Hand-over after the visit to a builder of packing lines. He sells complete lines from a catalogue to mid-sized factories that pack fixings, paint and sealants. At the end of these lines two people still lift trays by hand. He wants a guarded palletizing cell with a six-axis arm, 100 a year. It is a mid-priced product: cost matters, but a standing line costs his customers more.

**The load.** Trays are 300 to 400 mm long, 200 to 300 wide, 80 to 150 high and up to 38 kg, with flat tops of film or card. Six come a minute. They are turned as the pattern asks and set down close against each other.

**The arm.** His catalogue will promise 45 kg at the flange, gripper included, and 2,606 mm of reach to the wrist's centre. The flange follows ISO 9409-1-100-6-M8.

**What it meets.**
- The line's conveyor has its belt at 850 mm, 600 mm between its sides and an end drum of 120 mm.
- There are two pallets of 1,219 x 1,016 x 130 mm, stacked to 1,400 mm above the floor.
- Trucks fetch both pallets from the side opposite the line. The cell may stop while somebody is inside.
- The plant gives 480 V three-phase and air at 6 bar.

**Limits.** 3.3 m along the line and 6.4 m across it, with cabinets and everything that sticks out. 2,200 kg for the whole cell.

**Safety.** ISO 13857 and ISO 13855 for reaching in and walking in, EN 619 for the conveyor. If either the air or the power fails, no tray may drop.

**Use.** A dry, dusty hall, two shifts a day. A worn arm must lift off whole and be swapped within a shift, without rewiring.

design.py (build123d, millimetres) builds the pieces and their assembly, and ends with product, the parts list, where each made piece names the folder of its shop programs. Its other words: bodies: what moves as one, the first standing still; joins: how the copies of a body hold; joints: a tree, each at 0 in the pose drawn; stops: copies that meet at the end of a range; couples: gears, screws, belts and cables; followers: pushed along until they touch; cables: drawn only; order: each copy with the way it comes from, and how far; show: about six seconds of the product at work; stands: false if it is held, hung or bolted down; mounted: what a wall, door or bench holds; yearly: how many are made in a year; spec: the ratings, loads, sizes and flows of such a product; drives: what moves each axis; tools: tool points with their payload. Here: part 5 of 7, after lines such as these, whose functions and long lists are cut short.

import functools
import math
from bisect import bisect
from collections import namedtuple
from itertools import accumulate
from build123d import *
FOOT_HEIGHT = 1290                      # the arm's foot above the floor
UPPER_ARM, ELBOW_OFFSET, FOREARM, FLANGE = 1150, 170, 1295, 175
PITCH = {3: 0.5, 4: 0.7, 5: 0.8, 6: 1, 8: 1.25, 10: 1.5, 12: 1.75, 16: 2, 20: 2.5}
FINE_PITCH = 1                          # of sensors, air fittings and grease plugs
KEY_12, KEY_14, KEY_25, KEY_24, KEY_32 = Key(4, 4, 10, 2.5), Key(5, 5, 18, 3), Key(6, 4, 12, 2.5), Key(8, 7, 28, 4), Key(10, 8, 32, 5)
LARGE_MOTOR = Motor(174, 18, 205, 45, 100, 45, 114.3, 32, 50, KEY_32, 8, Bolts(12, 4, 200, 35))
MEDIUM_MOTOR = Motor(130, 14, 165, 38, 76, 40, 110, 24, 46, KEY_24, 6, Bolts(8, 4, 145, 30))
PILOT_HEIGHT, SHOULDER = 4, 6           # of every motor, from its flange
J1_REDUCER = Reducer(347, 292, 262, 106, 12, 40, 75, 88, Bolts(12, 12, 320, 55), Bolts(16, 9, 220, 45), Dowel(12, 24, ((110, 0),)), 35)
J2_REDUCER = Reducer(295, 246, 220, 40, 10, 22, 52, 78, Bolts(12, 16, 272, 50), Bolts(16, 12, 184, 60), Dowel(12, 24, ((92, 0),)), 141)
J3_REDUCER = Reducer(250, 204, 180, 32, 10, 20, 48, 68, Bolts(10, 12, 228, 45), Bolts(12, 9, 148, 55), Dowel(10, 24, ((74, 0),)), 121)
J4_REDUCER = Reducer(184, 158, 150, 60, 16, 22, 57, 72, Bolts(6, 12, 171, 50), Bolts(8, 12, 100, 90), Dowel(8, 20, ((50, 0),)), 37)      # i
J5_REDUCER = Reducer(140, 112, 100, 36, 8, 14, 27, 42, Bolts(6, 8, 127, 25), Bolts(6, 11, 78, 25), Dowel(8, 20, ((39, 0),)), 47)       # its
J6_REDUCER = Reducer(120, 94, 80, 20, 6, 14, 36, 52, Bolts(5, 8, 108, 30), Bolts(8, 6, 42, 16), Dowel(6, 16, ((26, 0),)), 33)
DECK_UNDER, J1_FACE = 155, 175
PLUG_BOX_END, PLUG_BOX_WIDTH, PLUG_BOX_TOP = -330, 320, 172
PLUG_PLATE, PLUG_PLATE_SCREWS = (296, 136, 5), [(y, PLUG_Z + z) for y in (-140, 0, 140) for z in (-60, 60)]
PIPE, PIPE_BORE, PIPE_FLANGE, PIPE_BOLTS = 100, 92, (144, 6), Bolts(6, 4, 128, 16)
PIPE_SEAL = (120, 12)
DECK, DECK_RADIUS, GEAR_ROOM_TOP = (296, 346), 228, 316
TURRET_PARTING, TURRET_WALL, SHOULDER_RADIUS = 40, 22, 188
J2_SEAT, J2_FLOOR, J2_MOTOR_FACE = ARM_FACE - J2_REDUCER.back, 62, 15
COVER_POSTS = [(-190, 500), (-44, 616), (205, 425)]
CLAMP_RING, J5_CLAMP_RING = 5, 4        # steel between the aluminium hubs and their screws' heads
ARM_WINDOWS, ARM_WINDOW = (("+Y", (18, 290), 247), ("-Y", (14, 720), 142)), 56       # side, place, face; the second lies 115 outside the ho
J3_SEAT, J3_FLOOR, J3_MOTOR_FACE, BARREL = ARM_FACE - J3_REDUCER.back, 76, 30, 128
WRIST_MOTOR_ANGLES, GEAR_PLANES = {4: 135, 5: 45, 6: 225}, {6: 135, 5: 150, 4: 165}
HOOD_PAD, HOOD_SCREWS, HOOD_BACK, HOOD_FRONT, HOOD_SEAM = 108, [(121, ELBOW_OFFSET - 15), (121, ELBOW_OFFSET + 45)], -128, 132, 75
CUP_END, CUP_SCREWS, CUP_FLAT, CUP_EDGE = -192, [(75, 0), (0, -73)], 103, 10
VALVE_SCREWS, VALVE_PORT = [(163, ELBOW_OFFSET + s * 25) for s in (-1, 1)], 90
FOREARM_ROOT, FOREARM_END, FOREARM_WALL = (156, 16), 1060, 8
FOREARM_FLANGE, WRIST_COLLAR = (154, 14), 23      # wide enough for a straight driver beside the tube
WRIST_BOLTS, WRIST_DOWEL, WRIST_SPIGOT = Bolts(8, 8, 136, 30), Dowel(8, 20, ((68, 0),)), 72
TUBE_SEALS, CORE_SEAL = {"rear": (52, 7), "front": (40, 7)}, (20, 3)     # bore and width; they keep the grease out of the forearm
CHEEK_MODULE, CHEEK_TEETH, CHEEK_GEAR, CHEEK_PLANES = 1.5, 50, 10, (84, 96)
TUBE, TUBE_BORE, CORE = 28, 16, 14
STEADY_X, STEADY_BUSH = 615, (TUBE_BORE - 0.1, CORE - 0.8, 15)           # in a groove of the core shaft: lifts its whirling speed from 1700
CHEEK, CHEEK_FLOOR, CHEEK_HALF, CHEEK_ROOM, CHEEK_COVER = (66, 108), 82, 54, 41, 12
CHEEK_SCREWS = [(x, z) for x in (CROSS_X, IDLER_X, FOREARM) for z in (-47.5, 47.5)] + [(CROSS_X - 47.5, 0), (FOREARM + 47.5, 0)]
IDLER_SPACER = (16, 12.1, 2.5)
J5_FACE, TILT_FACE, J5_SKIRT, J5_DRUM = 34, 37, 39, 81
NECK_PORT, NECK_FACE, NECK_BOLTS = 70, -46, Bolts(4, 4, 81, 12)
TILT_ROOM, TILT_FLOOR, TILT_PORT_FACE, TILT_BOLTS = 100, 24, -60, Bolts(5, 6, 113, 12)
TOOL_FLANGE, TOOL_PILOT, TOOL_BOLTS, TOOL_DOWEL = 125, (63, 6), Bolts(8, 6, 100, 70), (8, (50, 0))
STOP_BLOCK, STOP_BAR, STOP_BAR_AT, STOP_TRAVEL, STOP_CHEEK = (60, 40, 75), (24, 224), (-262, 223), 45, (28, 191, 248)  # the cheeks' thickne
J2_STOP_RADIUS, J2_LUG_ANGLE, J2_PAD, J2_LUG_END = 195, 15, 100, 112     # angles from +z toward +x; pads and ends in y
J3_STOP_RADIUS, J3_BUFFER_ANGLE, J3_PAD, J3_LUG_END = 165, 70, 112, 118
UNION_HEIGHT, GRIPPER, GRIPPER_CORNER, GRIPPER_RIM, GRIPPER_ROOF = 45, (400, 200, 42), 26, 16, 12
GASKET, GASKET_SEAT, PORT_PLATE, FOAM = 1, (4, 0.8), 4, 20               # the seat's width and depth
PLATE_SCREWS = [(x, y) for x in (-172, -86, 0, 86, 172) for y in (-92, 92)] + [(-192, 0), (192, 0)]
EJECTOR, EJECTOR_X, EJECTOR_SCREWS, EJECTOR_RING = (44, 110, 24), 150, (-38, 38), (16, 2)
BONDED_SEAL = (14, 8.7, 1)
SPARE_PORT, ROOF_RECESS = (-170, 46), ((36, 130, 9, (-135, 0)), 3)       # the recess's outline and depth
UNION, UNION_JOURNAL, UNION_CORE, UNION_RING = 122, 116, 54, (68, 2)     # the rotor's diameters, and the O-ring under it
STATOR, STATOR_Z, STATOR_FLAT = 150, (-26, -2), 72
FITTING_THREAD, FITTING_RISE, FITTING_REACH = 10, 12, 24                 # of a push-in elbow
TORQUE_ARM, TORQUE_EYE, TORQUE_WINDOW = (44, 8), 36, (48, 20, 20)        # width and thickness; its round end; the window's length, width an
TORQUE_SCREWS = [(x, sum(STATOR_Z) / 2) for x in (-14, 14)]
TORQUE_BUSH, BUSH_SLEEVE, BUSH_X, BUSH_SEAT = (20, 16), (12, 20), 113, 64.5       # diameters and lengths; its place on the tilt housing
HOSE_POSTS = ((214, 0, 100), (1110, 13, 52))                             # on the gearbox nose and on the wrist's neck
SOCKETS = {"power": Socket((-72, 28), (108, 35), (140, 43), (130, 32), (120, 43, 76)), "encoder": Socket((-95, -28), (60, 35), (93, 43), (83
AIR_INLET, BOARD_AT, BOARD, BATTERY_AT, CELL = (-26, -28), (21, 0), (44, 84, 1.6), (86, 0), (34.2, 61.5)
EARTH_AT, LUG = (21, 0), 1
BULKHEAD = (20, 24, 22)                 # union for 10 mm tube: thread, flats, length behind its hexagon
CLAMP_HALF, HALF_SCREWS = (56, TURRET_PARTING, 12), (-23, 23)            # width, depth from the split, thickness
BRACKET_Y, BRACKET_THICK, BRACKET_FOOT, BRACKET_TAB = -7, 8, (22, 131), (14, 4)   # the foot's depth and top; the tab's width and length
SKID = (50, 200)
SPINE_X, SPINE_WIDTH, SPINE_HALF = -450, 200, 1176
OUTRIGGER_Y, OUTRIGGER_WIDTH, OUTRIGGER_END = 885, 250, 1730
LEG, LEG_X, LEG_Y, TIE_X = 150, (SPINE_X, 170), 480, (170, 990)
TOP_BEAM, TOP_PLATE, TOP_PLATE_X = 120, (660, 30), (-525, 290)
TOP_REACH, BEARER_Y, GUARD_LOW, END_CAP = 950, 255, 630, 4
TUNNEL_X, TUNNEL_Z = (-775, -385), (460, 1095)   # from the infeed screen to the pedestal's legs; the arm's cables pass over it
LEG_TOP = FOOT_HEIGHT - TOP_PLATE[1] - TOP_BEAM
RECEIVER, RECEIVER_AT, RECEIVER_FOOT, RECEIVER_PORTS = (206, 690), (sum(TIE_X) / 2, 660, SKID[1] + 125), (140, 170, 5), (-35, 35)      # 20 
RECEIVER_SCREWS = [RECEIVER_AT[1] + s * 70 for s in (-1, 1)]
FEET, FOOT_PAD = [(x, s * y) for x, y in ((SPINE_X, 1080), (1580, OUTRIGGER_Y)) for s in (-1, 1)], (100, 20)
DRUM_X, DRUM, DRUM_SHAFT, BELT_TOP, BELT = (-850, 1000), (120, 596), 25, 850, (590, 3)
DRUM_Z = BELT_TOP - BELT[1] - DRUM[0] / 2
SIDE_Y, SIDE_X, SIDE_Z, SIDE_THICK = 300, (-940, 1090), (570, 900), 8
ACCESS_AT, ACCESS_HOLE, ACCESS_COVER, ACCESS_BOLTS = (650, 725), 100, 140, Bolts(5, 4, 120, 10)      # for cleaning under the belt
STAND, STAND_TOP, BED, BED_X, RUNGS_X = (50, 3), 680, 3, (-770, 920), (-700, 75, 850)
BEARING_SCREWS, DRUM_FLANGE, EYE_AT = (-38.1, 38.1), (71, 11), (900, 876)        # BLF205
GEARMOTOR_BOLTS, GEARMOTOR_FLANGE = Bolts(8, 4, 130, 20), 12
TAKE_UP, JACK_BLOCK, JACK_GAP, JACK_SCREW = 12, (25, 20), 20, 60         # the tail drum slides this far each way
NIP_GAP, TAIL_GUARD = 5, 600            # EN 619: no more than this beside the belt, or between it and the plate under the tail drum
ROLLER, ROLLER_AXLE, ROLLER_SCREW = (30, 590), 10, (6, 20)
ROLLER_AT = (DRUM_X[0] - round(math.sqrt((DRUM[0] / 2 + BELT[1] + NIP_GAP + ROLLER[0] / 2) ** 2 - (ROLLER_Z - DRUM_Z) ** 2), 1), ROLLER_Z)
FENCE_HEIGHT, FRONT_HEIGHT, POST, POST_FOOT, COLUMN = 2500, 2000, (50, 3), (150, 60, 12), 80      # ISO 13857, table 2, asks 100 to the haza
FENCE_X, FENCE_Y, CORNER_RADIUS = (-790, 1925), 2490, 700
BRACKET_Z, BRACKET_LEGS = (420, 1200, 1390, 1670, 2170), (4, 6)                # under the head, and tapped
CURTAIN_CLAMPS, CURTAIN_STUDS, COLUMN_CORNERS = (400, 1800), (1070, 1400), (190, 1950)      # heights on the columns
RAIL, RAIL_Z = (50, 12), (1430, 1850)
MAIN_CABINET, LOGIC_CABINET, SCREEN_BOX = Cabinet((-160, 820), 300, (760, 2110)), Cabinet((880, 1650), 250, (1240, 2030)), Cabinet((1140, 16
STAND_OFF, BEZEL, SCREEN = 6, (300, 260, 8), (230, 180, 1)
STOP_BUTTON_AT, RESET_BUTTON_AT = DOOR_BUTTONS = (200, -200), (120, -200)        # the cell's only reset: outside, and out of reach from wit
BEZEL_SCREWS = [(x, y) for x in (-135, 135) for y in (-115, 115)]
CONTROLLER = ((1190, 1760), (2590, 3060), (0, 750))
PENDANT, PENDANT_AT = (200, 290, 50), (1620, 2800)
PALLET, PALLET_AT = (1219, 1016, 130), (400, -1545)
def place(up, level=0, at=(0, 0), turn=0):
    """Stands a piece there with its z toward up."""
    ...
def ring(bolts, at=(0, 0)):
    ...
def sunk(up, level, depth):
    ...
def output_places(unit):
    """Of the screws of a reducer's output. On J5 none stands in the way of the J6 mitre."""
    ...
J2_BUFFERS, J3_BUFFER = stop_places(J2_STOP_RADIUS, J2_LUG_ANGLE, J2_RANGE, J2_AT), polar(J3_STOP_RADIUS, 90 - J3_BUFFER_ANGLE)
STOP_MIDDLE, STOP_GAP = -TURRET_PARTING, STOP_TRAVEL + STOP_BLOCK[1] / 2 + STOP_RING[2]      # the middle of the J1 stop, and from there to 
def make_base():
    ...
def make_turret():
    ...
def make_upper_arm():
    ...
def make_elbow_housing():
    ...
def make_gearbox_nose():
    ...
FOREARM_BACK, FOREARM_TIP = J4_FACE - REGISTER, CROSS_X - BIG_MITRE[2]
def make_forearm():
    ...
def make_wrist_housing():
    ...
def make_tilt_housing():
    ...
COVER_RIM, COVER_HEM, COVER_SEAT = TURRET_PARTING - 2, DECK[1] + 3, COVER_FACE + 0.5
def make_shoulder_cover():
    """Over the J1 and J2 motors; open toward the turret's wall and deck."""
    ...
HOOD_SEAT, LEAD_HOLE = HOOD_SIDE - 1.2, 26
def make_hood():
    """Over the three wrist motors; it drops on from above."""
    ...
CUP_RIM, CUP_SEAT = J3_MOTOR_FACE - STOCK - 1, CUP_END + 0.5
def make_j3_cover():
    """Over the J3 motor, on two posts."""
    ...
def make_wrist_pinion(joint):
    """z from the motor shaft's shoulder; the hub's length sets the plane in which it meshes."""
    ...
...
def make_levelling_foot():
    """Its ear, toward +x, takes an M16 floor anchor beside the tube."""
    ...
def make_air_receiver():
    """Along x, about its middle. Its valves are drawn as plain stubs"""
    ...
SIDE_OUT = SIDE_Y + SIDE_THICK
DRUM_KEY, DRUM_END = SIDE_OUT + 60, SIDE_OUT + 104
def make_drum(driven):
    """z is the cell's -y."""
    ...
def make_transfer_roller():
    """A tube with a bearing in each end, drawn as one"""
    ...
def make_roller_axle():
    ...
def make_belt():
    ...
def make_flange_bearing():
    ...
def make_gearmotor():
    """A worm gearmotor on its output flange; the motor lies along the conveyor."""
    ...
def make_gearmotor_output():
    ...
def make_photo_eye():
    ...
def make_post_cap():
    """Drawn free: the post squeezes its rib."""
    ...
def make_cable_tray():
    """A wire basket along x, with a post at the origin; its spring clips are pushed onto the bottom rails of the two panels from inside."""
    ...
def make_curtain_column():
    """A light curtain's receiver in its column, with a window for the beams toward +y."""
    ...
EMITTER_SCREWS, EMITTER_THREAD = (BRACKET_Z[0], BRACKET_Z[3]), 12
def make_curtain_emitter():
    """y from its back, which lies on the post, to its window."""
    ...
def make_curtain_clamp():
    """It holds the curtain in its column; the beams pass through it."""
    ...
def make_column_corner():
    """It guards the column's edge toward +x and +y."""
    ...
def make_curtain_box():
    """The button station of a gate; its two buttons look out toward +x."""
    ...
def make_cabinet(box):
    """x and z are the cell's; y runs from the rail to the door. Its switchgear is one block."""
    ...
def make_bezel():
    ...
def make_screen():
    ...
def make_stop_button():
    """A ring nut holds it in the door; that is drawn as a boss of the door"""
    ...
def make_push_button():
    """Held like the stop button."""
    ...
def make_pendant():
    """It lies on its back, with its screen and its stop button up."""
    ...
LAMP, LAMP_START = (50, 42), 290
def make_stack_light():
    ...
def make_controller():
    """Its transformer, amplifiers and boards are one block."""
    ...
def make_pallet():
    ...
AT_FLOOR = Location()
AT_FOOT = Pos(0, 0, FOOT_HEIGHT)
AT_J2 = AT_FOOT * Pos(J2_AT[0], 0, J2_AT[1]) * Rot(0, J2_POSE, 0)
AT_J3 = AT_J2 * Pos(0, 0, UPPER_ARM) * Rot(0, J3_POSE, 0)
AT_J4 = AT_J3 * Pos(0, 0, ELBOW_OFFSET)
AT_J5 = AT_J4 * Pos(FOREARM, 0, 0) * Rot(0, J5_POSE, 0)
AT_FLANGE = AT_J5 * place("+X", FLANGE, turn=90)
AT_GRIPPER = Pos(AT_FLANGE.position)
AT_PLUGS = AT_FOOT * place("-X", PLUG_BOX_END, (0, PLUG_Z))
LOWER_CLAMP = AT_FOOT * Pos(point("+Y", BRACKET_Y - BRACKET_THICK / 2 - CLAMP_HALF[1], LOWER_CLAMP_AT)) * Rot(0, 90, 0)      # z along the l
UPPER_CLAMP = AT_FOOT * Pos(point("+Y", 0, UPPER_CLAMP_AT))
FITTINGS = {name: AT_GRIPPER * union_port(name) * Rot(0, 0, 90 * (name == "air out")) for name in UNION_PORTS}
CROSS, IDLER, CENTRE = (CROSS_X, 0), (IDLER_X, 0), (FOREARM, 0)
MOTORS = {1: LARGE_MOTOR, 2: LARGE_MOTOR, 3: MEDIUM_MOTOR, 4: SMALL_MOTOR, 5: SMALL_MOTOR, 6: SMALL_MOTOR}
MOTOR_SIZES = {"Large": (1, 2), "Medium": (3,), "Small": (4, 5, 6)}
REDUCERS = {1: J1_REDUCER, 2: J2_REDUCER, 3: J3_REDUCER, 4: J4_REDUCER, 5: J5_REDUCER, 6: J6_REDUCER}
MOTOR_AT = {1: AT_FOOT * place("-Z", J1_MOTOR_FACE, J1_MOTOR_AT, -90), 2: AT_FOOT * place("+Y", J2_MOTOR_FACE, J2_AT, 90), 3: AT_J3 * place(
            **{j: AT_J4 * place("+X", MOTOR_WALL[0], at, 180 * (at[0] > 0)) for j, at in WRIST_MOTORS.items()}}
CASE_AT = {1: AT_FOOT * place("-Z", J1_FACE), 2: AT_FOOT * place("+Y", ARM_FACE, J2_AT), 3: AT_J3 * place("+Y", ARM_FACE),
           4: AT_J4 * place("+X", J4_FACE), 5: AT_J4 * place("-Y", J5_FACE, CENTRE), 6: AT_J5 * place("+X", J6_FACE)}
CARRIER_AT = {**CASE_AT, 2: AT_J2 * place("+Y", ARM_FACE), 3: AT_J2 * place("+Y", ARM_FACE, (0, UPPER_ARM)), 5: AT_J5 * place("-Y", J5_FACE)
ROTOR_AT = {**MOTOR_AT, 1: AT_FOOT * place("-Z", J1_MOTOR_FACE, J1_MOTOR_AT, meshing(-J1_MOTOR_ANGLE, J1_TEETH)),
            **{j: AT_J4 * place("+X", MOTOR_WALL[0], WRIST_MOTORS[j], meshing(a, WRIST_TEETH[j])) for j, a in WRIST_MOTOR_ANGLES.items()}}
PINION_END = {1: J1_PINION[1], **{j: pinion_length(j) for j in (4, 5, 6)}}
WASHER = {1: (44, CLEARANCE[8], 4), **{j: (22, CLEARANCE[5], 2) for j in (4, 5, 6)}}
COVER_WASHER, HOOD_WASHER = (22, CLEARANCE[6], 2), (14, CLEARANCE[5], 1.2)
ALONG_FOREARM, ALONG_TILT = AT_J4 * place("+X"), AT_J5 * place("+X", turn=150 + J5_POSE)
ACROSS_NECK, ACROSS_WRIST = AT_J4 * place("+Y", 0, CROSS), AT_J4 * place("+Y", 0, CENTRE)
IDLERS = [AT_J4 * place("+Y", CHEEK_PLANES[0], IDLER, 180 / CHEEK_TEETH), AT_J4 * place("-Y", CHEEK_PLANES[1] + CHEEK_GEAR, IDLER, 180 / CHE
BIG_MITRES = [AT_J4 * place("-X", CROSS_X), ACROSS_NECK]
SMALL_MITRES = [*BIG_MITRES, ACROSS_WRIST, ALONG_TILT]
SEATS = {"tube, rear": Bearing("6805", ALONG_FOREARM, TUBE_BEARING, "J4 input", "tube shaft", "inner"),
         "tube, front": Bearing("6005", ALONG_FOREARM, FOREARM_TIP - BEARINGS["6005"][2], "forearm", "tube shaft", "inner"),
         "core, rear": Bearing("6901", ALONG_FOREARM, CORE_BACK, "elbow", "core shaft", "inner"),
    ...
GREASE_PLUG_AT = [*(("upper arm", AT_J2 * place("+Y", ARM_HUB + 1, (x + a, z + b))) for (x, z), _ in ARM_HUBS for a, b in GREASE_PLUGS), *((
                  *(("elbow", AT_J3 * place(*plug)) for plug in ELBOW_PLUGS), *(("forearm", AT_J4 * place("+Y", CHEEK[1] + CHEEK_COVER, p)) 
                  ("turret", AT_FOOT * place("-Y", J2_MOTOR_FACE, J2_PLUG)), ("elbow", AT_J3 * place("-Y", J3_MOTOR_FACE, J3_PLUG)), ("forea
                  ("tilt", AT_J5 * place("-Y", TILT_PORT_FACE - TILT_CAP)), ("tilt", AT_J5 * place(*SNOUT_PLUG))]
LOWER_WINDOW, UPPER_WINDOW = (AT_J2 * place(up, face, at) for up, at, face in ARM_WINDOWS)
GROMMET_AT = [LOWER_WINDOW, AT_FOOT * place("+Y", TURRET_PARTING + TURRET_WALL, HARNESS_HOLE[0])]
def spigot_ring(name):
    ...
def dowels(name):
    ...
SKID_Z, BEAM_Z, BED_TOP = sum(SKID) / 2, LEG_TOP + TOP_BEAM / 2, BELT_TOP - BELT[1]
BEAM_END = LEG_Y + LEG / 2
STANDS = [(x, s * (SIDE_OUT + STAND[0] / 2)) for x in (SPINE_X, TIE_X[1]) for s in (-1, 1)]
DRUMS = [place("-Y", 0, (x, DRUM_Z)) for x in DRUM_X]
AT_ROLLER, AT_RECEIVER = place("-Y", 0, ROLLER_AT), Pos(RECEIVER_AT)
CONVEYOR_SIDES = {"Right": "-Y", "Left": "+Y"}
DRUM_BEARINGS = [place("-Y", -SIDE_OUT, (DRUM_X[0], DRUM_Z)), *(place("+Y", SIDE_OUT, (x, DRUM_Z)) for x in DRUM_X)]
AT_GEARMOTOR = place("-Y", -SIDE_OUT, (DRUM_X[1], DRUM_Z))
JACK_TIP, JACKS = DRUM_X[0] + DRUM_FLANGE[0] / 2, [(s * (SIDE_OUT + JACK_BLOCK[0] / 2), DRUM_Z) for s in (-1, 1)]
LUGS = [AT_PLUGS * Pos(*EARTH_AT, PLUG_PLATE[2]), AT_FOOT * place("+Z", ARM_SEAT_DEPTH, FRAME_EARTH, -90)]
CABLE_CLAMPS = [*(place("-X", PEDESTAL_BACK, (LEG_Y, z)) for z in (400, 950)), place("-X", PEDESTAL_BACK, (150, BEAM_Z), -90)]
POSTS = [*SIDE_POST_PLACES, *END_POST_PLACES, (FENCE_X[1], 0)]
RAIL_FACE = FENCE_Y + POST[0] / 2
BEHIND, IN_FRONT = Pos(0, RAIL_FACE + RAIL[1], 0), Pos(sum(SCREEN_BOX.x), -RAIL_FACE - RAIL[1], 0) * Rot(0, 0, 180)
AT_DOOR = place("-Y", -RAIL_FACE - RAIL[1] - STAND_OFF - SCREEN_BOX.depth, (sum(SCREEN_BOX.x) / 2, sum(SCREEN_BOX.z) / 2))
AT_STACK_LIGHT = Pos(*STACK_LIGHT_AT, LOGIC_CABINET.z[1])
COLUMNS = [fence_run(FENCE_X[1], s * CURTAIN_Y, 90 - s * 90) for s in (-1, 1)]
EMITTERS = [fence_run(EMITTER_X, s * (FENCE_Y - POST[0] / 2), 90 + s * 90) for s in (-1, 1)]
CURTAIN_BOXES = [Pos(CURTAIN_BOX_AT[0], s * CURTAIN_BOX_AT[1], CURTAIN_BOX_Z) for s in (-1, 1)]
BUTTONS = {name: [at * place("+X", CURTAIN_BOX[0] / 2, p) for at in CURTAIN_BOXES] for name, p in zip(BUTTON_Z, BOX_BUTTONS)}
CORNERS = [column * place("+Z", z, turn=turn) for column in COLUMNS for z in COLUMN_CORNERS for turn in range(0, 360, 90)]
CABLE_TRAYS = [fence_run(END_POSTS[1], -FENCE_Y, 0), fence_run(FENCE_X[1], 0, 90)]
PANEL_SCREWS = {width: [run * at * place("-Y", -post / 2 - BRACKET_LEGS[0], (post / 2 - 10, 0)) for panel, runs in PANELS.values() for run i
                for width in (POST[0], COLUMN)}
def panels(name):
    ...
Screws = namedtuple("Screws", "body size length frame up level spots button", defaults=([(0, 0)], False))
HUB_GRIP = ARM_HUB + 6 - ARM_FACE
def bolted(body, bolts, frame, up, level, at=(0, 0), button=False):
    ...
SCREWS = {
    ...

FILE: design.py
    "Left hood screw": Screws("elbow", 5, 12, AT_J3, "+Y", HOOD_SEAT, HOOD_SCREWS, True),
    "Right hood screw": Screws("elbow", 5, 12, AT_J3, "-Y", -HOOD_SEAT, HOOD_SCREWS, True),
    "Valve screw": Screws("elbow", 5, 20, AT_J3, "-Y", -HOOD_PAD - 14, VALVE_SCREWS),
    "J4 gear screw": bolted("J4 input", J4_GEAR_BOLTS, ALONG_FOREARM, "-Z", GEAR_PLANES[4] + 5.5),
    "J5 gear screw": bolted("J5 input", J5_GEAR_BOLTS, ACROSS_WRIST, "+Z", CHEEK_PLANES[0] + CHEEK_GEAR - 4.5),
    "Wrist screw": bolted("forearm", WRIST_BOLTS, AT_J4, "-X", FOREARM_END - FOREARM_FLANGE[1]),
    "Cheek cover screw": Screws("forearm", 5, 20, AT_J4, "+Y", CHEEK[1] + CHEEK_COVER, CHEEK_SCREWS, True),
    "Port cap screw": bolted("forearm", NECK_BOLTS, AT_J4, "-Y", NECK_FACE - 5, CROSS, True),
    "Tilt cap screw": bolted("tilt", TILT_BOLTS, AT_J5, "-Y", TILT_PORT_FACE - 5, button=True),
    "Torque arm screw": Screws("tilt", 5, 16, AT_GRIPPER, "+Y", STATOR_FLAT + TORQUE_ARM[1], TORQUE_SCREWS),
    "Torque bush screw": Screws("tilt", 6, 30, AT_J5, "+Y", BUSH_SEAT + BUSH_SLEEVE[1], [(BUSH_X, 0)]),
    "Tool screw": bolted("flange", TOOL_BOLTS, AT_GRIPPER, "-Z", GRIPPER_TOP - GRIPPER_ROOF - BONDED_SEAL[2]),
    "Port plate screw": Screws("flange", 4, 12, AT_GRIPPER, "-Z", GRIPPER_UNDER - PORT_PLATE, PLATE_SCREWS, True),
    "Ejector screw": Screws("flange", 4, 30, AT_GRIPPER, "+Z", GRIPPER_TOP + EJECTOR[2], [(EJECTOR_X, y) for y in EJECTOR_SCREWS]),
    **{f"{side} tail screw": Screws("cell", 8, 30, AT_FLOOR, up, sunk(up, 0, -SIDE_OUT - DRUM_FLANGE[1]), bearing_screws(0)) for side, up in CONVEYOR_SIDES.items()},
    **{f"{side} roller screw": Screws("cell", *ROLLER_SCREW, AT_FLOOR, up, sunk(up, 0, -SIDE_OUT), [ROLLER_AT]) for side, up in CONVEYOR_SIDES.items()},
    **{f"{side} access screw": bolted("cell", ACCESS_BOLTS, AT_FLOOR, up, sunk(up, 0, -SIDE_OUT - BED), ACCESS_AT, True) for side, up in CONVEYOR_SIDES.items()},

    "Receiver screw": Screws("cell", 6, 12, AT_FLOOR, "+Z", SKID[1] + RECEIVER_FOOT[2], [(x, y) for x in TIE_X for y in RECEIVER_SCREWS]),
    "Head bearing screw": Screws("cell", 8, 20, AT_FLOOR, "+Y", SIDE_OUT + DRUM_FLANGE[1], bearing_screws(1)),
    "Gearmotor screw": bolted("cell", GEARMOTOR_BOLTS, AT_GEARMOTOR, "+Z", GEARMOTOR_FLANGE),
    "Arm earth screw": Screws("cell", 5, 6, LUGS[0], "+Z", LUG),
    "Frame earth screw": Screws("cell", 5, 10, LUGS[1], "+Z", LUG),
    "Drum end screw": Screws("head drum", 8, 25, DRUMS[1], "+Z", SIDE_OUT + 113),
    **{f"{side} emitter screw": Screws("cell", 6, POST[0] + 10, at, "-Y", -POST[0], [(0, z) for z in EMITTER_SCREWS]) for side, at in zip(("Right", "Left"), EMITTERS)},
    "Bezel screw": Screws("cell", 4, 16, AT_DOOR, "+Z", BEZEL[2], BEZEL_SCREWS, True),
    "Cabinet screw": Screws("cell", 8, 25, AT_FLOOR, "-Y", RAIL_FACE, [*cabinet_screws(MAIN_CABINET), *cabinet_screws(LOGIC_CABINET)]),
    "Cabinet rail screw": Screws("cell", 8, 12, AT_FLOOR, "-Y", RAIL_FACE - POST[1], [(x, z) for x in RAILS["Cabinet rail"][0] for z in RAIL_Z]),
    "Screen box screw": Screws("cell", 8, 25, AT_FLOOR, "+Y", -RAIL_FACE, cabinet_screws(SCREEN_BOX)),
    "Screen rail screw": Screws("cell", 8, 12, AT_FLOOR, "+Y", POST[1] - RAIL_FACE, [(x, z) for x in RAILS["Screen rail"][0] for z in RAIL_Z])}


def screws(name):
    s = SCREWS[name]
    return [s.frame * place(s.up, s.level, spot) * (make_button_screw if s.button else make_screw)(s.size, s.length) for spot in s.spots]


def bearing_rings(size, outer):
    return [b.frame * Pos(0, 0, b.level) * make_bearing_ring(size, outer) for b in SEATS.values() if b.size == size]


def on_motors(size, make, frames=MOTOR_AT):
    return [frames[j] * make(MOTORS[j]) for j in MOTOR_SIZES[size]]


def motor_bearings(size):
    return [MOTOR_AT[j] * Pos(0, 0, z) * make_motor_bearing(MOTORS[j]) for j in MOTOR_SIZES[size] for z in motor_inside(MOTORS[j])[4]]


def motor_keys(size):
    return [ROTOR_AT[j] * Pos(0, 0, motor_key(MOTORS[j])) * make_key(MOTORS[j].key, MOTORS[j].shaft) for j in MOTOR_SIZES[size]]


def motor_o_rings(size):
    return [MOTOR_AT[j] * Pos(0, 0, -0.3 * motor_o_ring(MOTORS[j])[1]) * make_o_ring(*motor_o_ring(MOTORS[j])) for j in MOTOR_SIZES[size]]


def main_bearings(j):
    return [CASE_AT[j] * Pos(0, 0, z) * make_main_bearing(REDUCERS[j]) for z in (-REDUCERS[j].tail, reducer_inside(REDUCERS[j])[4][1])]


def discs(j):
    low, high = reducer_inside(REDUCERS[j])[4]
    return [CARRIER_AT[j] * Pos(0, 0, z) * make_reducer_disc(REDUCERS[j]) for z in (low, (low + high) / 2 + 0.6)]


def cranks(j):
    return [CARRIER_AT[j] * Pos(*spot) * make_reducer_crank(REDUCERS[j]) for spot in crank_places(REDUCERS[j])]


SEAL_AT = {j: CASE_AT[j] * Pos(0, 0, -r.nose - reducer_inside(r)[2]) for j, r in REDUCERS.items()}
PILOT_RING_AT = {j: CASE_AT[j] * Pos(0, 0, pilot_o_ring(r)[2]) for j, r in REDUCERS.items()}
FACE_RING_AT = {j: CARRIER_AT[j] * Pos(0, 0, -0.3 * output_o_ring(r)[1]) for j, r in REDUCERS.items()}

if __name__ == "__main__":
    assembly = Compound(children=[
        place("+Y", -SPINE_HALF, (SPINE_X, SKID_Z)) * make_tube("Spine"),  # Spine-1
        *[place("+X", SPINE_X + SPINE_WIDTH / 2, (s * OUTRIGGER_Y, SKID_Z)) * make_tube("Outrigger") for s in (-1, 1)],  # Outrigger
        *[place("+Y", OUTRIGGER_WIDTH / 2 - OUTRIGGER_Y, (x, SKID_Z)) * make_tube("Tie") for x in TIE_X],  # Tie
        *[Pos(x, s * LEG_Y, SKID[1]) * make_tube("Leg") for x in LEG_X for s in (-1, 1)],  # Leg
        place("+Y", -BEAM_END, (LEG_X[0], BEAM_Z)) * make_tube("Long top beam"),  # Long top beam-1
        place("+Y", -BEAM_END, (LEG_X[1], BEAM_Z)) * make_tube("Short top beam"),  # Short top beam-1
        *[place("+X", LEG_X[0] + LEG / 2, (s * BEARER_Y, BEAM_Z)) * make_tube("Bearer") for s in (-1, 1)],  # Bearer
        *[at * make_end_cap("Spine") for at in (place("-Y", -SPINE_HALF, (SPINE_X, SKID_Z)), place("+Y", SPINE_HALF, (SPINE_X, SKID_Z), 180))],  # Spine cap
        *[place("+X", OUTRIGGER_END, (s * OUTRIGGER_Y, SKID_Z)) * make_end_cap("Outrigger") for s in (-1, 1)],  # Outrigger cap
        *[at * make_end_cap("Bearer") for x, y in zip(LEG_X, (TOP_REACH, BEAM_END)) for at in (place("-Y", -BEAM_END, (x, BEAM_Z)), place("+Y", y, (x, BEAM_Z), 180))],  # Beam cap
        Pos(0, 0, FOOT_HEIGHT - TOP_PLATE[1]) * make_top_plate(),  # Top plate-1
        *[Pos(x, y, SKID[0] - FOOT_PAD[1]) * make_foot_pad() for x, y in FEET],  # Foot pad
        *[place("+Z", 0, p, turn) * make_levelling_foot() for p, turn in zip(FEET, (0, 0, 90, -90))],  # Levelling foot
        *[place("-Z", SKID[0] - FOOT_PAD[1], p) * make_nut(20, 30, 10) for p in FEET],  # Foot nut
        *[at * make_cable_clamp() for at in CABLE_CLAMPS],  # Cable clamp
        *[at * make_earth_lug() for at in LUGS],  # Earth lug
        *[place("+X", JACK_TIP + JACK_GAP, p) * make_jack_block() for p in JACKS],  # Jack block
        *[place("+X", JACK_TIP + JACK_GAP + JACK_BLOCK[1], p) * make_nut(10, 16, 5) for p in JACKS],  # Jack nut
        *[place("+X", JACK_TIP + JACK_SCREW, p) * make_hex_bolt(10, JACK_SCREW, 16, 6.4) for p in JACKS],  # Jack screw
        *[place(up, sunk(up, 0, SIDE_Y), (DRUM_X[0], DRUM_Z)) * make_nut_plate() for up in ("+Y", "-Y")],  # Nut plate
        *[place(up, y, (sum(LEG_X) / 2, (GUARD_LOW + LEG_TOP - 10) / 2)) * make_guard() for up, y in (("-Y", -BEAM_END), ("+Y", BEAM_END))],  # Guard
        *[Pos(x, y, SKID[1]) * make_tube("Conveyor stand") for x, y in STANDS],  # Conveyor stand
        *[place("-Y", y) * make_conveyor_side() for y in (-SIDE_Y, SIDE_OUT)],  # Conveyor side
        *[place("+Y", -SIDE_Y, (x, BED_TOP - BED - STAND[0] / 2)) * make_tube("Conveyor rung") for x in RUNGS_X],  # Conveyor rung
        Pos(sum(BED_X) / 2, 0, BED_TOP - BED) * make_slider_bed(),  # Slider bed-1
        Pos(SIDE_X[0] + TAIL_GUARD / 2, 0, DRUM_Z - DRUM[0] / 2 - BELT[1] - NIP_GAP - BED) * make_tail_guard(),  # Tail guard-1
        place("+X", TUNNEL_X[0]) * make_infeed_tunnel(),  # Infeed tunnel-1
        place("+Y", -SIDE_OUT, (DRUM_X[1] + STAND[0] / 2, SIDE_Z[1] + STAND[0] / 2)) * make_tube("End stop"),  # End stop-1
        DRUMS[0] * make_drum(False),  # Tail drum-1
        DRUMS[1] * make_drum(True),  # Head drum-1
        AT_FLOOR * make_belt(),  # Belt-1
        AT_ROLLER * make_transfer_roller(),  # Transfer roller-1
        AT_ROLLER * make_roller_axle(),  # Roller axle-1
        *[place(up, sunk(up, 0, -SIDE_OUT), ACCESS_AT) * make_access_cover() for up in CONVEYOR_SIDES.values()],  # Access cover
        AT_RECEIVER * make_air_receiver(),  # Air receiver-1
        *[at * make_flange_bearing() for at in DRUM_BEARINGS],  # Drum bearing
        *[at * make_ring(34, DRUM_SHAFT, 27) for at in DRUM_BEARINGS],  # Drum bearing ring
        DRUMS[1] * Pos(0, 0, DRUM_KEY) * make_key(KEY_24, DRUM_SHAFT),  # Drum key-1
        AT_GEARMOTOR * make_gearmotor(),  # Gearmotor-1
        AT_GEARMOTOR * make_gearmotor_output(),  # Gearmotor output-1
        AT_GEARMOTOR * Pos(0, 0, 109) * make_ring(*WASHER[1]),  # Drum washer-1
        place("+Y", SIDE_OUT, EYE_AT) * make_photo_eye(),  # Photo-eye-1
        *[Location((x, y, 0), (0, 0, 90 * (abs(y) == FENCE_Y))) * make_post_foot() for x, y in POSTS],  # Post foot
        *[Location((x, y, POST_FOOT[2]), (0, 0, 90 - 90 * int(y / FENCE_Y))) * make_fence_post() for x, y in POSTS],  # Fence post
        *[Pos(x, y, FENCE_HEIGHT) * make_post_cap() for x, y in POSTS],  # Post cap
        *panels("Infeed panel"),  # Infeed panel
        *panels("Infeed screen"),  # Infeed screen
        *panels("Narrow panel"),  # Narrow panel
        *panels("Side panel"),  # Side panel
        *panels("Corner panel"),  # Corner panel
        *panels("Wide panel"),  # Wide panel
        *panels("End panel"),  # End panel
        *panels("Front panel"),  # Front panel
        *[at * make_cable_tray() for at in CABLE_TRAYS],  # Cable tray
        *[at * make_screw(6, POST[0] + sum(BRACKET_LEGS)) for at in PANEL_SCREWS[POST[0]]],  # Post screw
        *[at * make_screw(6, COLUMN + sum(BRACKET_LEGS)) for at in PANEL_SCREWS[COLUMN]],  # Column screw
        *[at * make_curtain_column() for at in COLUMNS],  # Curtain column
        *[at * place("+Y", COLUMN / 2, (0, z)) * make_curtain_clamp() for at in COLUMNS for z in CURTAIN_CLAMPS],  # Curtain clamp
        *[at * place("+Y", COLUMN / 2, (-22, z)) * make_ring(24, 8, 4) for at in COLUMNS for z in CURTAIN_STUDS],  # Curtain stud
        *[at * make_column_corner() for at in CORNERS],  # Column corner
        *[at * make_curtain_emitter() for at in EMITTERS],  # Curtain emitter
        *[at * make_curtain_box() for at in CURTAIN_BOXES],  # Curtain box
        *[place("+Y", RAIL_FACE, (0, z)) * make_rail("Cabinet rail") for z in RAIL_Z],  # Cabinet rail
        *[place("-Y", -RAIL_FACE, (0, z)) * make_rail("Screen rail") for z in RAIL_Z],  # Screen rail
        BEHIND * make_cabinet(MAIN_CABINET),  # Main cabinet-1
        BEHIND * make_cabinet(LOGIC_CABINET),  # Logic cabinet-1
        IN_FRONT * make_cabinet(SCREEN_BOX),  # Screen box-1
        AT_DOOR * make_bezel(),  # Bezel-1
        AT_DOOR * Pos(0, 0, BEZEL[2]) * make_screen(),  # Screen-1
        *[at * make_stop_button() for at in (AT_DOOR * Pos(*STOP_BUTTON_AT), *BUTTONS["Stop button"])],  # Stop button
        *[at * make_push_button() for at in BUTTONS["Entry button"]],  # Entry button
        AT_DOOR * Pos(*RESET_BUTTON_AT) * make_push_button(),  # Reset button-1
        AT_STACK_LIGHT * make_stack_light(),  # Stack light-1
        AT_STACK_LIGHT * Pos(0, 0, LAMP_START) * make_ring(LAMP[0], 16, LAMP[1]),  # Blue lamp-1
        AT_STACK_LIGHT * Pos(0, 0, LAMP_START + LAMP[1]) * make_ring(LAMP[0], 16, LAMP[1]),  # Green lamp-1
        AT_STACK_LIGHT * Pos(0, 0, LAMP_START + 2 * LAMP[1]) * make_ring(LAMP[0], 16, LAMP[1]),  # Amber lamp-1
        AT_STACK_LIGHT * Pos(0, 0, LAMP_START + 3 * LAMP[1]) * make_ring(LAMP[0], 16, LAMP[1]),  # Red lamp-1
        AT_FLOOR * make_controller(),  # Controller-1
        Pos(*PENDANT_AT, CONTROLLER[2][1]) * make_pendant(),  # Pendant-1
        Pos(*PALLET_AT) * make_pallet(),  # Pallet-1
        AT_FOOT * make_base(),  # Base-1
        AT_FOOT * make_turret(),  # Turret-1
        AT_J2 * make_upper_arm(),  # Upper arm-1
        AT_J3 * make_elbow_housing(),  # Elbow housing-1
        AT_J4 * make_gearbox_nose(),  # Gearbox nose-1
        AT_J4 * make_forearm(),  # Forearm-1
        AT_J4 * make_wrist_housing(),  # Wrist housing-1
        AT_J5 * make_tilt_housing(),  # Tilt housing-1
        AT_FLANGE * make_tool_flange(),  # Tool flange-1
        AT_FOOT * make_shoulder_cover(),  # Shoulder cover-1
        AT_J3 * make_hood(),  # Hood-1
        AT_J3 * make_j3_cover(),  # J3 cover-1
        AT_J4 * make_cheek_cover(),  # Cheek cover-1
        AT_J4 * place("-Y", NECK_FACE, CROSS) * make_port_cap(),  # Port cap-1
        AT_J5 * place("-Y", TILT_PORT_FACE) * make_tilt_cap(),  # Tilt cap-1
        *[AT_FOOT * place("-Y", TURRET_PARTING, p) * make_hex_post("Cover post") for p in COVER_POSTS],  # Cover post
        *[AT_FOOT * place("-Y", TURRET_PARTING - 13, p) * make_stud(6, 25) for p in COVER_POSTS],  # Post stud
        AT_FOOT * make_cable_pipe(),  # Cable pipe-1
        AT_FOOT * Pos(0, 0, DECK_UNDER - PIPE_FLANGE[1]) * make_pipe_flange(),  # Pipe flange-1
        AT_FOOT * Pos(0, 0, GEAR_ROOM_TOP) * make_lip_seal(PIPE_SEAL[0], PIPE, PIPE_SEAL[1]),  # Pipe seal-1
        AT_FOOT * Pos(STOP_BAR_AT[0], STOP_MIDDLE, STOP_BAR_AT[1]) * make_stop_block(),  # Stop block-1
        AT_FOOT * place("+Y", STOP_MIDDLE - STOP_BAR[1] / 2, STOP_BAR_AT) * make_stop_bar(),  # Stop bar-1
        *[AT_FOOT * place(up, sunk(up, STOP_MIDDLE, -STOP_BLOCK[1] / 2), STOP_BAR_AT) * make_stop_ring() for up in ("-Y", "+Y")],  # Stop ring
        *[at * make_buffer() for at in (*(AT_FOOT * place("+Y", J2_PAD, p) for p in J2_BUFFERS), AT_J3 * place("+Y", J3_PAD, J3_BUFFER))],  # Buffer
        AT_PLUGS * make_connector_plate(),  # Connector plate-1
        AT_FOOT * place("-Y", BRACKET_Y + BRACKET_THICK / 2, (PLUG_BOX_END, 0)) * make_harness_bracket(),  # Harness bracket-1
        *[at * place("+Z", -CLAMP_HALF[2] / 2, turn=turn) * make_clamp_half() for at in (LOWER_CLAMP, UPPER_CLAMP) for turn in (0, 180)],  # Clamp half
        *[at * make_clamp_insert() for at in (LOWER_CLAMP, UPPER_CLAMP)],  # Clamp insert
        AT_PLUGS * Pos(*SOCKETS["power"].at, PLUG_PLATE[2]) * make_socket("power"),  # Power socket-1
        AT_PLUGS * Pos(*SOCKETS["encoder"].at, PLUG_PLATE[2]) * make_socket("encoder"),  # Encoder socket-1
        AT_PLUGS * Pos(*AIR_INLET, PLUG_PLATE[2]) * make_air_inlet(),  # Air inlet-1
        AT_PLUGS * place("-Z", 0, AIR_INLET) * make_nut(*BULKHEAD[:2], 6),  # Air inlet nut-1
        AT_PLUGS * Pos(*BATTERY_AT, PLUG_PLATE[2]) * make_battery_case(),  # Battery case-1
        AT_PLUGS * Pos(*BATTERY_AT, PLUG_PLATE[2] + 3) * make_battery_lid(),  # Battery lid-1
        *[AT_PLUGS * Pos(*BATTERY_AT, PLUG_PLATE[2] + 3 - CELL[1]) * Pos(*p) * make_cell() for p in CELL_PLACES],  # Cell
        *[AT_PLUGS * place("-Z", 0, p) * make_board_post() for p in BOARD_POSTS],  # Board post
        AT_PLUGS * place("-Z", -10, BOARD_AT) * make_backup_board(),  # Backup board-1
        *[at * make_grease_plug() for _, at in GREASE_PLUG_AT],  # Grease plug

        *[at * make_grommet(ARM_WINDOW) for at in GROMMET_AT],  # Grommet
        UPPER_WINDOW * make_harness_grip(),  # Harness grip-1
        AT_FOOT * Pos(0, 0, PIPE_END) * make_grommet(PIPE_BORE),  # Pipe grommet-1
        AT_J3 * place("-Y", -HOOD_SEAT, (VALVE_PORT, ELBOW_OFFSET)) * make_grommet(LEAD_HOLE),  # Hood grommet-1
        spigot_ring("Pipe O-ring"),  # Pipe O-ring-1
        spigot_ring("Nose O-ring"),  # Nose O-ring-1
        spigot_ring("Wrist O-ring"),  # Wrist O-ring-1
        spigot_ring("Port O-ring"),  # Port O-ring-1
        spigot_ring("Tilt O-ring"),  # Tilt O-ring-1
        CARRIER_AT[2] * Pos(0, 0, HUB_GRIP) * make_clamp_ring(J2_REDUCER),  # J2 clamp ring-1
        CARRIER_AT[3] * Pos(0, 0, HUB_GRIP) * make_clamp_ring(J3_REDUCER),  # J3 clamp ring-1
        CARRIER_AT[5] * Pos(0, 0, J5_FACE - TILT_FLOOR) * make_clamp_ring(J5_REDUCER, J5_CLAMP_RING),  # J5 clamp ring-1
        ALONG_FOREARM * Pos(0, 0, STEADY_X) * make_steady_bush(),  # Steady bush-1
        ALONG_FOREARM * Pos(0, 0, FOREARM_TIP) * make_retainer(),  # Retainer-1
        ALONG_FOREARM * Pos(0, 0, TUBE_SEAL_X["rear"]) * make_lip_seal(TUBE_SEALS["rear"][0], TUBE, TUBE_SEALS["rear"][1]),  # Rear tube seal-1
        AT_J4 * place("-X", TUBE_SEAL_X["front"] + TUBE_SEALS["front"][1]) * make_lip_seal(TUBE_SEALS["front"][0], TUBE, TUBE_SEALS["front"][1]),  # Front tube seal-1
        ALONG_FOREARM * Pos(0, 0, GEAR_PLANES[5]) * make_lip_seal(CORE_SEAL[0], CORE, CORE_SEAL[1]),  # Core seal-1
        *dowels("J1 dowel"),  # J1 dowel
        *dowels("J2 dowel"),  # J2 dowel
        *dowels("J3 dowel"),  # J3 dowel
        *dowels("J4 dowel"),  # J4 dowel
        *dowels("J5 dowel"),  # J5 dowel
        *dowels("J6 dowel"),  # J6 dowel
        *dowels("Foot dowel"),  # Foot dowel
        *dowels("Wrist dowel"),  # Wrist dowel
        *dowels("Cheek dowel"),  # Cheek dowel
        *dowels("Cheek diamond pin"),  # Cheek diamond pin
        *[AT_J3 * place("-Y", J3_MOTOR_FACE, p) * make_hex_post("J3 cover post") for p in CUP_SCREWS],  # J3 cover post
        *[AT_J3 * place("-Y", J3_MOTOR_FACE - 13, p) * make_stud(6, 25) for p in CUP_SCREWS],  # J3 post stud
        *[AT_FOOT * place("-Y", COVER_SEAT, p) * make_ring(*COVER_WASHER) for p in COVER_POSTS],  # Cover washer
        *[AT_J3 * place("-Y", CUP_SEAT, p) * make_ring(*COVER_WASHER) for p in CUP_SCREWS],  # J3 cover washer
        *[AT_J3 * place(up, sunk(up, 0, -HOOD_PAD), p) * make_ring(*HOOD_WASHER) for up in ("+Y", "-Y") for p in HOOD_SCREWS],  # Hood washer
        AT_J3 * make_junction(),  # Junction-1
        AT_J3 * make_valve_box(),  # Valve box-1
        *[AT_J4 * Pos(p) * make_hose_post() for p in HOSE_POSTS],  # Hose post
        *on_motors("Large", make_motor_housing),  # Large motor housing
        *on_motors("Large", make_motor_stator),  # Large motor stator
        *on_motors("Large", make_motor_brake),  # Large motor brake
        *on_motors("Large", make_motor_encoder),  # Large motor encoder
        *on_motors("Large", make_motor_rotor, ROTOR_AT),  # Large motor rotor
        *motor_bearings("Large"),  # Large motor bearing
        *motor_keys("Large"),  # Large motor key
        *motor_o_rings("Large"),  # Large motor O-ring
        *on_motors("Medium", make_motor_housing),  # Medium motor housing
        *on_motors("Medium", make_motor_stator),  # Medium motor stator
        *on_motors("Medium", make_motor_brake),  # Medium motor brake
        *on_motors("Medium", make_motor_encoder),  # Medium motor encoder
        *on_motors("Medium", make_motor_rotor, ROTOR_AT),  # Medium motor rotor
        *motor_bearings("Medium"),  # Medium motor bearing
        *motor_keys("Medium"),  # Medium motor key
        *motor_o_rings("Medium"),  # Medium motor O-ring
        *on_motors("Small", make_motor_housing),  # Small motor housing
        *on_motors("Small", make_motor_stator),  # Small motor stator
        *on_motors("Small", make_motor_brake),  # Small motor brake
        *on_motors("Small", make_motor_encoder),  # Small motor encoder
        *on_motors("Small", make_motor_rotor, ROTOR_AT),  # Small motor rotor
        *motor_bearings("Small"),  # Small motor bearing
        *motor_keys("Small"),  # Small motor key
        *motor_o_rings("Small"),  # Small motor O-ring
        CASE_AT[1] * make_reducer_case(J1_REDUCER),  # J1 case-1
        CARRIER_AT[1] * make_reducer_carrier(J1_REDUCER),  # J1 carrier-1
        *main_bearings(1),  # J1 main bearing
        SEAL_AT[1] * make_lip_seal(*reducer_inside(J1_REDUCER)[:3]),  # J1 seal-1
        *discs(1),  # J1 disc
        *cranks(1),  # J1 crankshaft
        CASE_AT[1] * make_centre_gear(),  # J1 input-1
        PILOT_RING_AT[1] * make_o_ring(*pilot_o_ring(J1_REDUCER)[:2]),  # J1 pilot O-ring-1
        FACE_RING_AT[1] * make_o_ring(*output_o_ring(J1_REDUCER)),  # J1 face O-ring-1
        CASE_AT[2] * make_reducer_case(J2_REDUCER),  # J2 case-1
        CARRIER_AT[2] * make_reducer_carrier(J2_REDUCER),  # J2 carrier-1
        *main_bearings(2),  # J2 main bearing
        SEAL_AT[2] * make_lip_seal(*reducer_inside(J2_REDUCER)[:3]),  # J2 seal-1
        *discs(2),  # J2 disc
        *cranks(2),  # J2 crankshaft
        CASE_AT[2] * Rot(0, 0, 90) * make_input_gear(J2_REDUCER, LARGE_MOTOR, J2_MOTOR_FACE),  # J2 input-1
        PILOT_RING_AT[2] * make_o_ring(*pilot_o_ring(J2_REDUCER)[:2]),  # J2 pilot O-ring-1
        FACE_RING_AT[2] * make_o_ring(*output_o_ring(J2_REDUCER)),  # J2 face O-ring-1
        CASE_AT[3] * make_reducer_case(J3_REDUCER),  # J3 case-1
        CARRIER_AT[3] * make_reducer_carrier(J3_REDUCER),  # J3 carrier-1
        *main_bearings(3),  # J3 main bearing
        SEAL_AT[3] * make_lip_seal(*reducer_inside(J3_REDUCER)[:3]),  # J3 seal-1
        *discs(3),  # J3 disc
        *cranks(3),  # J3 crankshaft
        CASE_AT[3] * Rot(0, 0, 180) * make_input_gear(J3_REDUCER, MEDIUM_MOTOR, J3_MOTOR_FACE),  # J3 input-1
        PILOT_RING_AT[3] * make_o_ring(*pilot_o_ring(J3_REDUCER)[:2]),  # J3 pilot O-ring-1
        FACE_RING_AT[3] * make_o_ring(*output_o_ring(J3_REDUCER)),  # J3 face O-ring-1
        CASE_AT[4] * make_reducer_case(J4_REDUCER),  # J4 case-1
        CARRIER_AT[4] * make_reducer_carrier(J4_REDUCER),  # J4 carrier-1
        *main_bearings(4),  # J4 main bearing
        SEAL_AT[4] * make_lip_seal(*reducer_inside(J4_REDUCER)[:3]),  # J4 seal-1
        CASE_AT[4] * make_j4_input(),  # J4 input-1
        PILOT_RING_AT[4] * make_o_ring(*pilot_o_ring(J4_REDUCER)[:2]),  # J4 pilot O-ring-1
        FACE_RING_AT[4] * make_o_ring(*output_o_ring(J4_REDUCER)),  # J4 face O-ring-1
        CASE_AT[5] * make_reducer_case(J5_REDUCER),  # J5 case-1
        CARRIER_AT[5] * make_reducer_carrier(J5_REDUCER),  # J5 carrier-1
        *main_bearings(5),  # J5 main bearing
        SEAL_AT[5] * make_lip_seal(*reducer_inside(J5_REDUCER)[:3]),  # J5 seal-1
        CASE_AT[5] * make_j5_input(),  # J5 input-1
        PILOT_RING_AT[5] * make_o_ring(*pilot_o_ring(J5_REDUCER)[:2]),  # J5 pilot O-ring-1
        FACE_RING_AT[5] * make_o_ring(*output_o_ring(J5_REDUCER)),  # J5 face O-ring-1
        CASE_AT[6] * make_reducer_case(J6_REDUCER),  # J6 case-1
        CARRIER_AT[6] * make_reducer_carrier(J6_REDUCER),  # J6 carrier-1
        *main_bearings(6),  # J6 main bearing
        SEAL_AT[6] * make_lip_seal(*reducer_inside(J6_REDUCER)[:3]),  # J6 seal-1
        ALONG_TILT * make_j6_input(),  # J6 input-1
        PILOT_RING_AT[6] * make_o_ring(*pilot_o_ring(J6_REDUCER)[:2]),  # J6 pilot O-ring-1
        ROTOR_AT[1] * Pos(0, 0, SHOULDER) * make_j1_pinion(),  # J1 pinion-1
        ROTOR_AT[4] * Pos(0, 0, SHOULDER) * make_wrist_pinion(4),  # J4 pinion-1
        ROTOR_AT[5] * Pos(0, 0, SHOULDER) * make_wrist_pinion(5),  # J5 pinion-1
        ROTOR_AT[6] * Pos(0, 0, SHOULDER) * make_wrist_pinion(6),  # J6 pinion-1
        ROTOR_AT[1] * Pos(0, 0, SHOULDER + PINION_END[1]) * make_ring(*WASHER[1]),  # Large end washer-1
        *[ROTOR_AT[j] * Pos(0, 0, SHOULDER + PINION_END[j]) * make_ring(*WASHER[j]) for j in (4, 5, 6)],  # Small end washer
        ALONG_FOREARM * Pos(0, 0, GEAR_PLANES[4]) * make_j4_gear(),  # J4 gear-1
        ALONG_FOREARM * Pos(0, 0, GEAR_PLANES[5]) * make_j5_gear(),  # J5 gear-1
        ALONG_FOREARM * Pos(0, 0, GEAR_PLANES[6]) * make_j6_gear(),  # J6 gear-1
        ALONG_FOREARM * make_tube_shaft(),  # Tube shaft-1
        ALONG_FOREARM * make_core_shaft(),  # Core shaft-1
        ACROSS_NECK * make_cross_tube(),  # Cross tube-1
        *[at * make_gear_shaft() for at in (ACROSS_NECK, ACROSS_WRIST)],  # Gear shaft
        AT_J4 * place("+Y", 0, IDLER) * make_idler_pin(),  # Idler pin-1
        *[at * make_idler() for at in IDLERS],  # Idler
        *[AT_J4 * place("+Y", y, IDLER) * make_ring(*IDLER_SPACER) for y in (CHEEK_FLOOR, CHEEK[1] - IDLER_SPACER[2])],  # Idler spacer
        ACROSS_WRIST * Pos(0, 0, CHEEK_PLANES[0]) * make_j5_input_gear(),  # J5 input gear-1
        *[at * make_big_mitre() for at in BIG_MITRES],  # Big mitre
        *[at * make_small_mitre() for at in SMALL_MITRES],  # Small mitre
        *[at * make_key(KEY_25, 25) for at in (*(m * Pos(0, 0, BIG_MITRE_KEY) for m in BIG_MITRES), ALONG_FOREARM * Pos(0, 0, J5_GEAR_KEY))],  # Big key
        *[at * make_key(KEY_12, 12) for at in (*(m * Pos(0, 0, SMALL_MITRE_KEY) for m in SMALL_MITRES), ALONG_FOREARM * Pos(0, 0, J6_GEAR_KEY))],  # Small key
        *bearing_rings("6001", True),  # Outer ring 6001
        *bearing_rings("6001", False),  # Inner ring 6001
        *bearing_rings("6004", True),  # Outer ring 6004
        *bearing_rings("6004", False),  # Inner ring 6004
        *bearing_rings("6005", True),  # Outer ring 6005
        *bearing_rings("6005", False),  # Inner ring 6005
        *bearing_rings("6805", True),  # Outer ring 6805
        *bearing_rings("6805", False),  # Inner ring 6805
        *bearing_rings("6901", True),  # Outer ring 6901
        *bearing_rings("6901", False),  # Inner ring 6901
        AT_GRIPPER * Pos(*TOOL_DOWEL[1], -10) * make_dowel(TOOL_DOWEL[0], 20),  # Tool dowel-1
        AT_GRIPPER * make_union_rotor(),  # Rotary union rotor-1
        AT_GRIPPER * make_union_stator(),  # Rotary union stator-1
        AT_GRIPPER * Pos(0, 0, GRIPPER_TOP + 0.3 * UNION_RING[1]) * make_o_ring(*UNION_RING),  # Union O-ring-1
        AT_GRIPPER * place("-Y", STATOR_FLAT + TORQUE_ARM[1]) * make_torque_arm(),  # Torque arm-1
        AT_J5 * place("+Y", BUSH_SEAT, (BUSH_X, 0)) * make_torque_bush(),  # Torque bush-1
        AT_GRIPPER * make_gripper_body(),  # Gripper body-1
        AT_GRIPPER * Pos(0, 0, GRIPPER_UNDER + GASKET_SEAT[1] - GASKET) * make_gasket(),  # Gasket-1
        AT_GRIPPER * Pos(0, 0, GRIPPER_UNDER - PORT_PLATE) * make_port_plate(),  # Port plate-1
        AT_GRIPPER * Pos(0, 0, GRIPPER_FACE) * make_foam_pad(),  # Foam pad-1
        AT_GRIPPER * Pos(EJECTOR_X, 0, GRIPPER_TOP) * make_ejector(),  # Ejector-1
        AT_GRIPPER * Pos(EJECTOR_X, 0, GRIPPER_TOP + 0.3 * EJECTOR_RING[1]) * make_o_ring(*EJECTOR_RING),  # Ejector O-ring-1
        FITTINGS["sensing"] * make_elbow_fitting(),  # Sensing elbow-1
        *[FITTINGS[name] * make_elbow_fitting() for name in ("air in", "air out")],  # Air elbow
        AT_GRIPPER * Pos(*SPARE_PORT, GRIPPER_TOP) * make_blanking_plug(),  # Blanking plug-1
        *[AT_GRIPPER * place("-Z", GRIPPER_TOP - GRIPPER_ROOF, p) * make_ring(*BONDED_SEAL) for p in ring(TOOL_BOLTS)],  # Bonded washer
        *screws("J1 motor screw"),  # J1 motor screw
        *screws("J2 motor screw"),  # J2 motor screw
        *screws("J3 motor screw"),  # J3 motor screw
        *screws("J4 motor screw"),  # J4 motor screw
        *screws("J5 motor screw"),  # J5 motor screw
        *screws("J6 motor screw"),  # J6 motor screw
        *screws("J1 case screw"),  # J1 case screw
        *screws("J2 case screw"),  # J2 case screw
        *screws("J3 case screw"),  # J3 case screw
        *screws("J4 case screw"),  # J4 case screw
        *screws("J5 case screw"),  # J5 case screw
        *screws("J6 case screw"),  # J6 case screw
        *screws("J1 carrier screw"),  # J1 carrier screw
        *screws("J2 carrier screw"),  # J2 carrier screw
        *screws("J3 carrier screw"),  # J3 carrier screw
        *screws("J4 carrier screw"),  # J4 carrier screw
        *screws("J5 carrier screw"),  # J5 carrier screw
        *screws("J6 carrier screw"),  # J6 carrier screw
        *screws("J1 draw bolt"),  # J1 draw bolt
        *screws("J4 draw bolt"),  # J4 draw bolt
        *screws("J5 draw bolt"),  # J5 draw bolt
        *screws("J6 draw bolt"),  # J6 draw bolt
        *screws("J2 draw bolt"),  # J2 draw bolt
        *screws("J3 draw bolt"),  # J3 draw bolt
        *screws("Foot screw"),  # Foot screw
        *screws("Pipe screw"),  # Pipe screw
        *screws("Connector plate screw"),  # Connector plate screw
        *screws("Socket screw"),  # Socket screw
        *screws("Battery screw"),  # Battery screw
        *screws("Board screw"),  # Board screw
        *screws("Harness bracket screw"),  # Harness bracket screw
        *screws("Lower clamp screw"),  # Lower clamp screw
        *screws("Upper clamp screw"),  # Upper clamp screw
        *screws("Shoulder cover screw"),  # Shoulder cover screw
        *screws("Nose screw"),  # Nose screw
        *screws("J2 buffer screw"),  # J2 buffer screw
        *screws("J3 buffer screw"),  # J3 buffer screw
        *screws("Retainer screw"),  # Retainer screw
        *screws("Junction screw"),  # Junction screw
        *screws("J3 cover screw"),  # J3 cover screw
        *screws("Left hood screw"),  # Left hood screw
        *screws("Right hood screw"),  # Right hood screw
        *screws("Valve screw"),  # Valve screw
        *screws("J4 gear screw"),  # J4 gear screw
        *screws("J5 gear screw"),  # J5 gear screw
        *screws("Wrist screw"),  # Wrist screw
        *screws("Cheek cover screw"),  # Cheek cover screw
        *screws("Port cap screw"),  # Port cap screw
        *screws("Tilt cap screw"),  # Tilt cap screw
        *screws("Torque arm screw"),  # Torque arm screw
        *screws("Torque bush screw"),  # Torque bush screw
        *screws("Tool screw"),  # Tool screw
        *screws("Port plate screw"),  # Port plate screw
        *screws("Ejector screw"),  # Ejector screw
        *screws("Left tail screw"),  # Left tail screw
        *screws("Right tail screw"),  # Right tail screw
        *screws("Left roller screw"),  # Left roller screw
        *screws("Right roller screw"),  # Right roller screw
        *screws("Left access screw"),  # Left access screw
        *screws("Right access screw"),  # Right access screw
        *screws("Receiver screw"),  # Receiver screw
        *screws("Head bearing screw"),  # Head bearing screw
        *screws("Gearmotor screw"),  # Gearmotor screw
        *screws("Arm earth screw"),  # Arm earth screw
        *screws("Frame earth screw"),  # Frame earth screw
        *screws("Drum end screw"),  # Drum end screw
        *screws("Left emitter screw"),  # Left emitter screw
        *screws("Right emitter screw"),  # Right emitter screw
        *screws("Bezel screw"),  # Bezel screw
        *screws("Cabinet screw"),  # Cabinet screw
        *screws("Cabinet rail screw"),  # Cabinet rail screw
        *screws("Screen box screw"),  # Screen box screw
        *screws("Screen rail screw"),  # Screen rail screw
    ])


# ================================================================ The product
def every(name, count):
    return [f"{name}-{k + 1}" for k in range(count)]


def one(*names):
    return [f"{name}-1" for name in names]


def screw_set(name):
    return every(name, len(SCREWS[name].spots))


def of_motor(j, *parts):
    size = next(s for s, joints in MOTOR_SIZES.items() if j in joints)
    k = MOTOR_SIZES[size].index(j)
    return [f"{size} motor {part}-{n}" for part in parts for n in ((2 * k + 1, 2 * k + 2) if part == "bearing" else (k + 1,))]


def case_parts(j):
    return one(f"J{j} case", f"J{j} seal") + every(f"J{j} main bearing", 2)


def carrier_parts(j):
    return one(f"J{j} carrier") + (every(f"J{j} disc", 2) + every(f"J{j} crankshaft", 3) if REDUCERS[j] in CRANKS else [])


def bearing(seat_name):
    """Its outer and its inner ring."""
    size = SEATS[seat_name].size
    k = [name for name, b in SEATS.items() if b.size == size].index(seat_name) + 1
    return [f"Outer ring {size}-{k}", f"Inner ring {size}-{k}"]


def end_washer(j):
    return "Large end washer-1" if j == 1 else f"Small end washer-{j - 3}"


def made(material, finish, *names):
    return {name: {"folder": name.lower().replace(" ", "_"), "material": material, "finish": finish} for name in names}


def unit(what, *parts):
    """A bought unit; each part is (piece, material, finish, grams) and may end with its threads."""
    return {name: {"bought": what, "material": material, "finish": finish, "grams": grams, **({"threads": threads[0]} if threads else {})} for name, material, finish, grams, *threads in parts}


def thread(d, start, end, male=False, pitch=None):
    return {"male": male, "d": d, "pitch": pitch or PITCH[d], "from": list(start), "to": list(end)}


def tapped_ring(bolts, start, end):
    return [thread(bolts.size, (*p, start), (*p, end)) for p in ring(bolts)]


def tapped_places(unit):
    return [thread(unit.output_bolts.size, (*p, 0), (*p, -output_depth(unit))) for p in output_places(unit)]


def port_thread(name):
    return thread(FITTING_THREAD, *([round(v, 3) for v in (union_port(name) * Pos(0, 0, z)).position] for z in (0, -FITTING_THREAD - 1)), pitch=FINE_PITCH)


def o_ring(bore, cord):
    return {"bought": f"ORING {bore:g}x{cord:g}", "material": "rubber NBR", "finish": "black rubber"}


def diamond_pin(d, length):
    across, high = diamond_head(d, length)
    return {"bought": f"diamond locating pin, hardened, shank {d} p6 x {length / 2:g}, head {across:g} x {high:g}", "material": "steel", "finish": "steel", "grams": round(0.00785 * make_diamond_pin(d, length).volume, 1)}


def motor_pieces(size, what, grams):
    m = MOTORS[MOTOR_SIZES[size][0]]
    draw = [thread(m.draw_bolt, (0, 0, m.shaft_length), (0, 0, m.shaft_length - 3 * m.draw_bolt))]
    return {**unit(what, (f"{size} motor housing", "aluminium", "black paint", round(0.22 * grams)), (f"{size} motor stator", "electrical steel and copper", "copper", round(0.41 * grams)),
                   (f"{size} motor rotor", "steel", "steel", round(0.2 * grams), draw), (f"{size} motor bearing", "steel", "steel", round(0.01 * grams)),
                   (f"{size} motor brake", "steel", "black paint", round(0.14 * grams)), (f"{size} motor encoder", "PC", "#c8201a plastic", round(0.01 * grams))),
            **key_piece(f"{size} motor key", m.key), f"{size} motor O-ring": o_ring(*motor_o_ring(m))}


def key_piece(name, key):
    return unit(f"parallel key DIN 6885{'-3' * (key is KEY_25)} A {key.width}x{key.height}x{key.length}", (name, "steel C45", "steel", round(0.0072 * key.width * key.height * key.length, 1)))
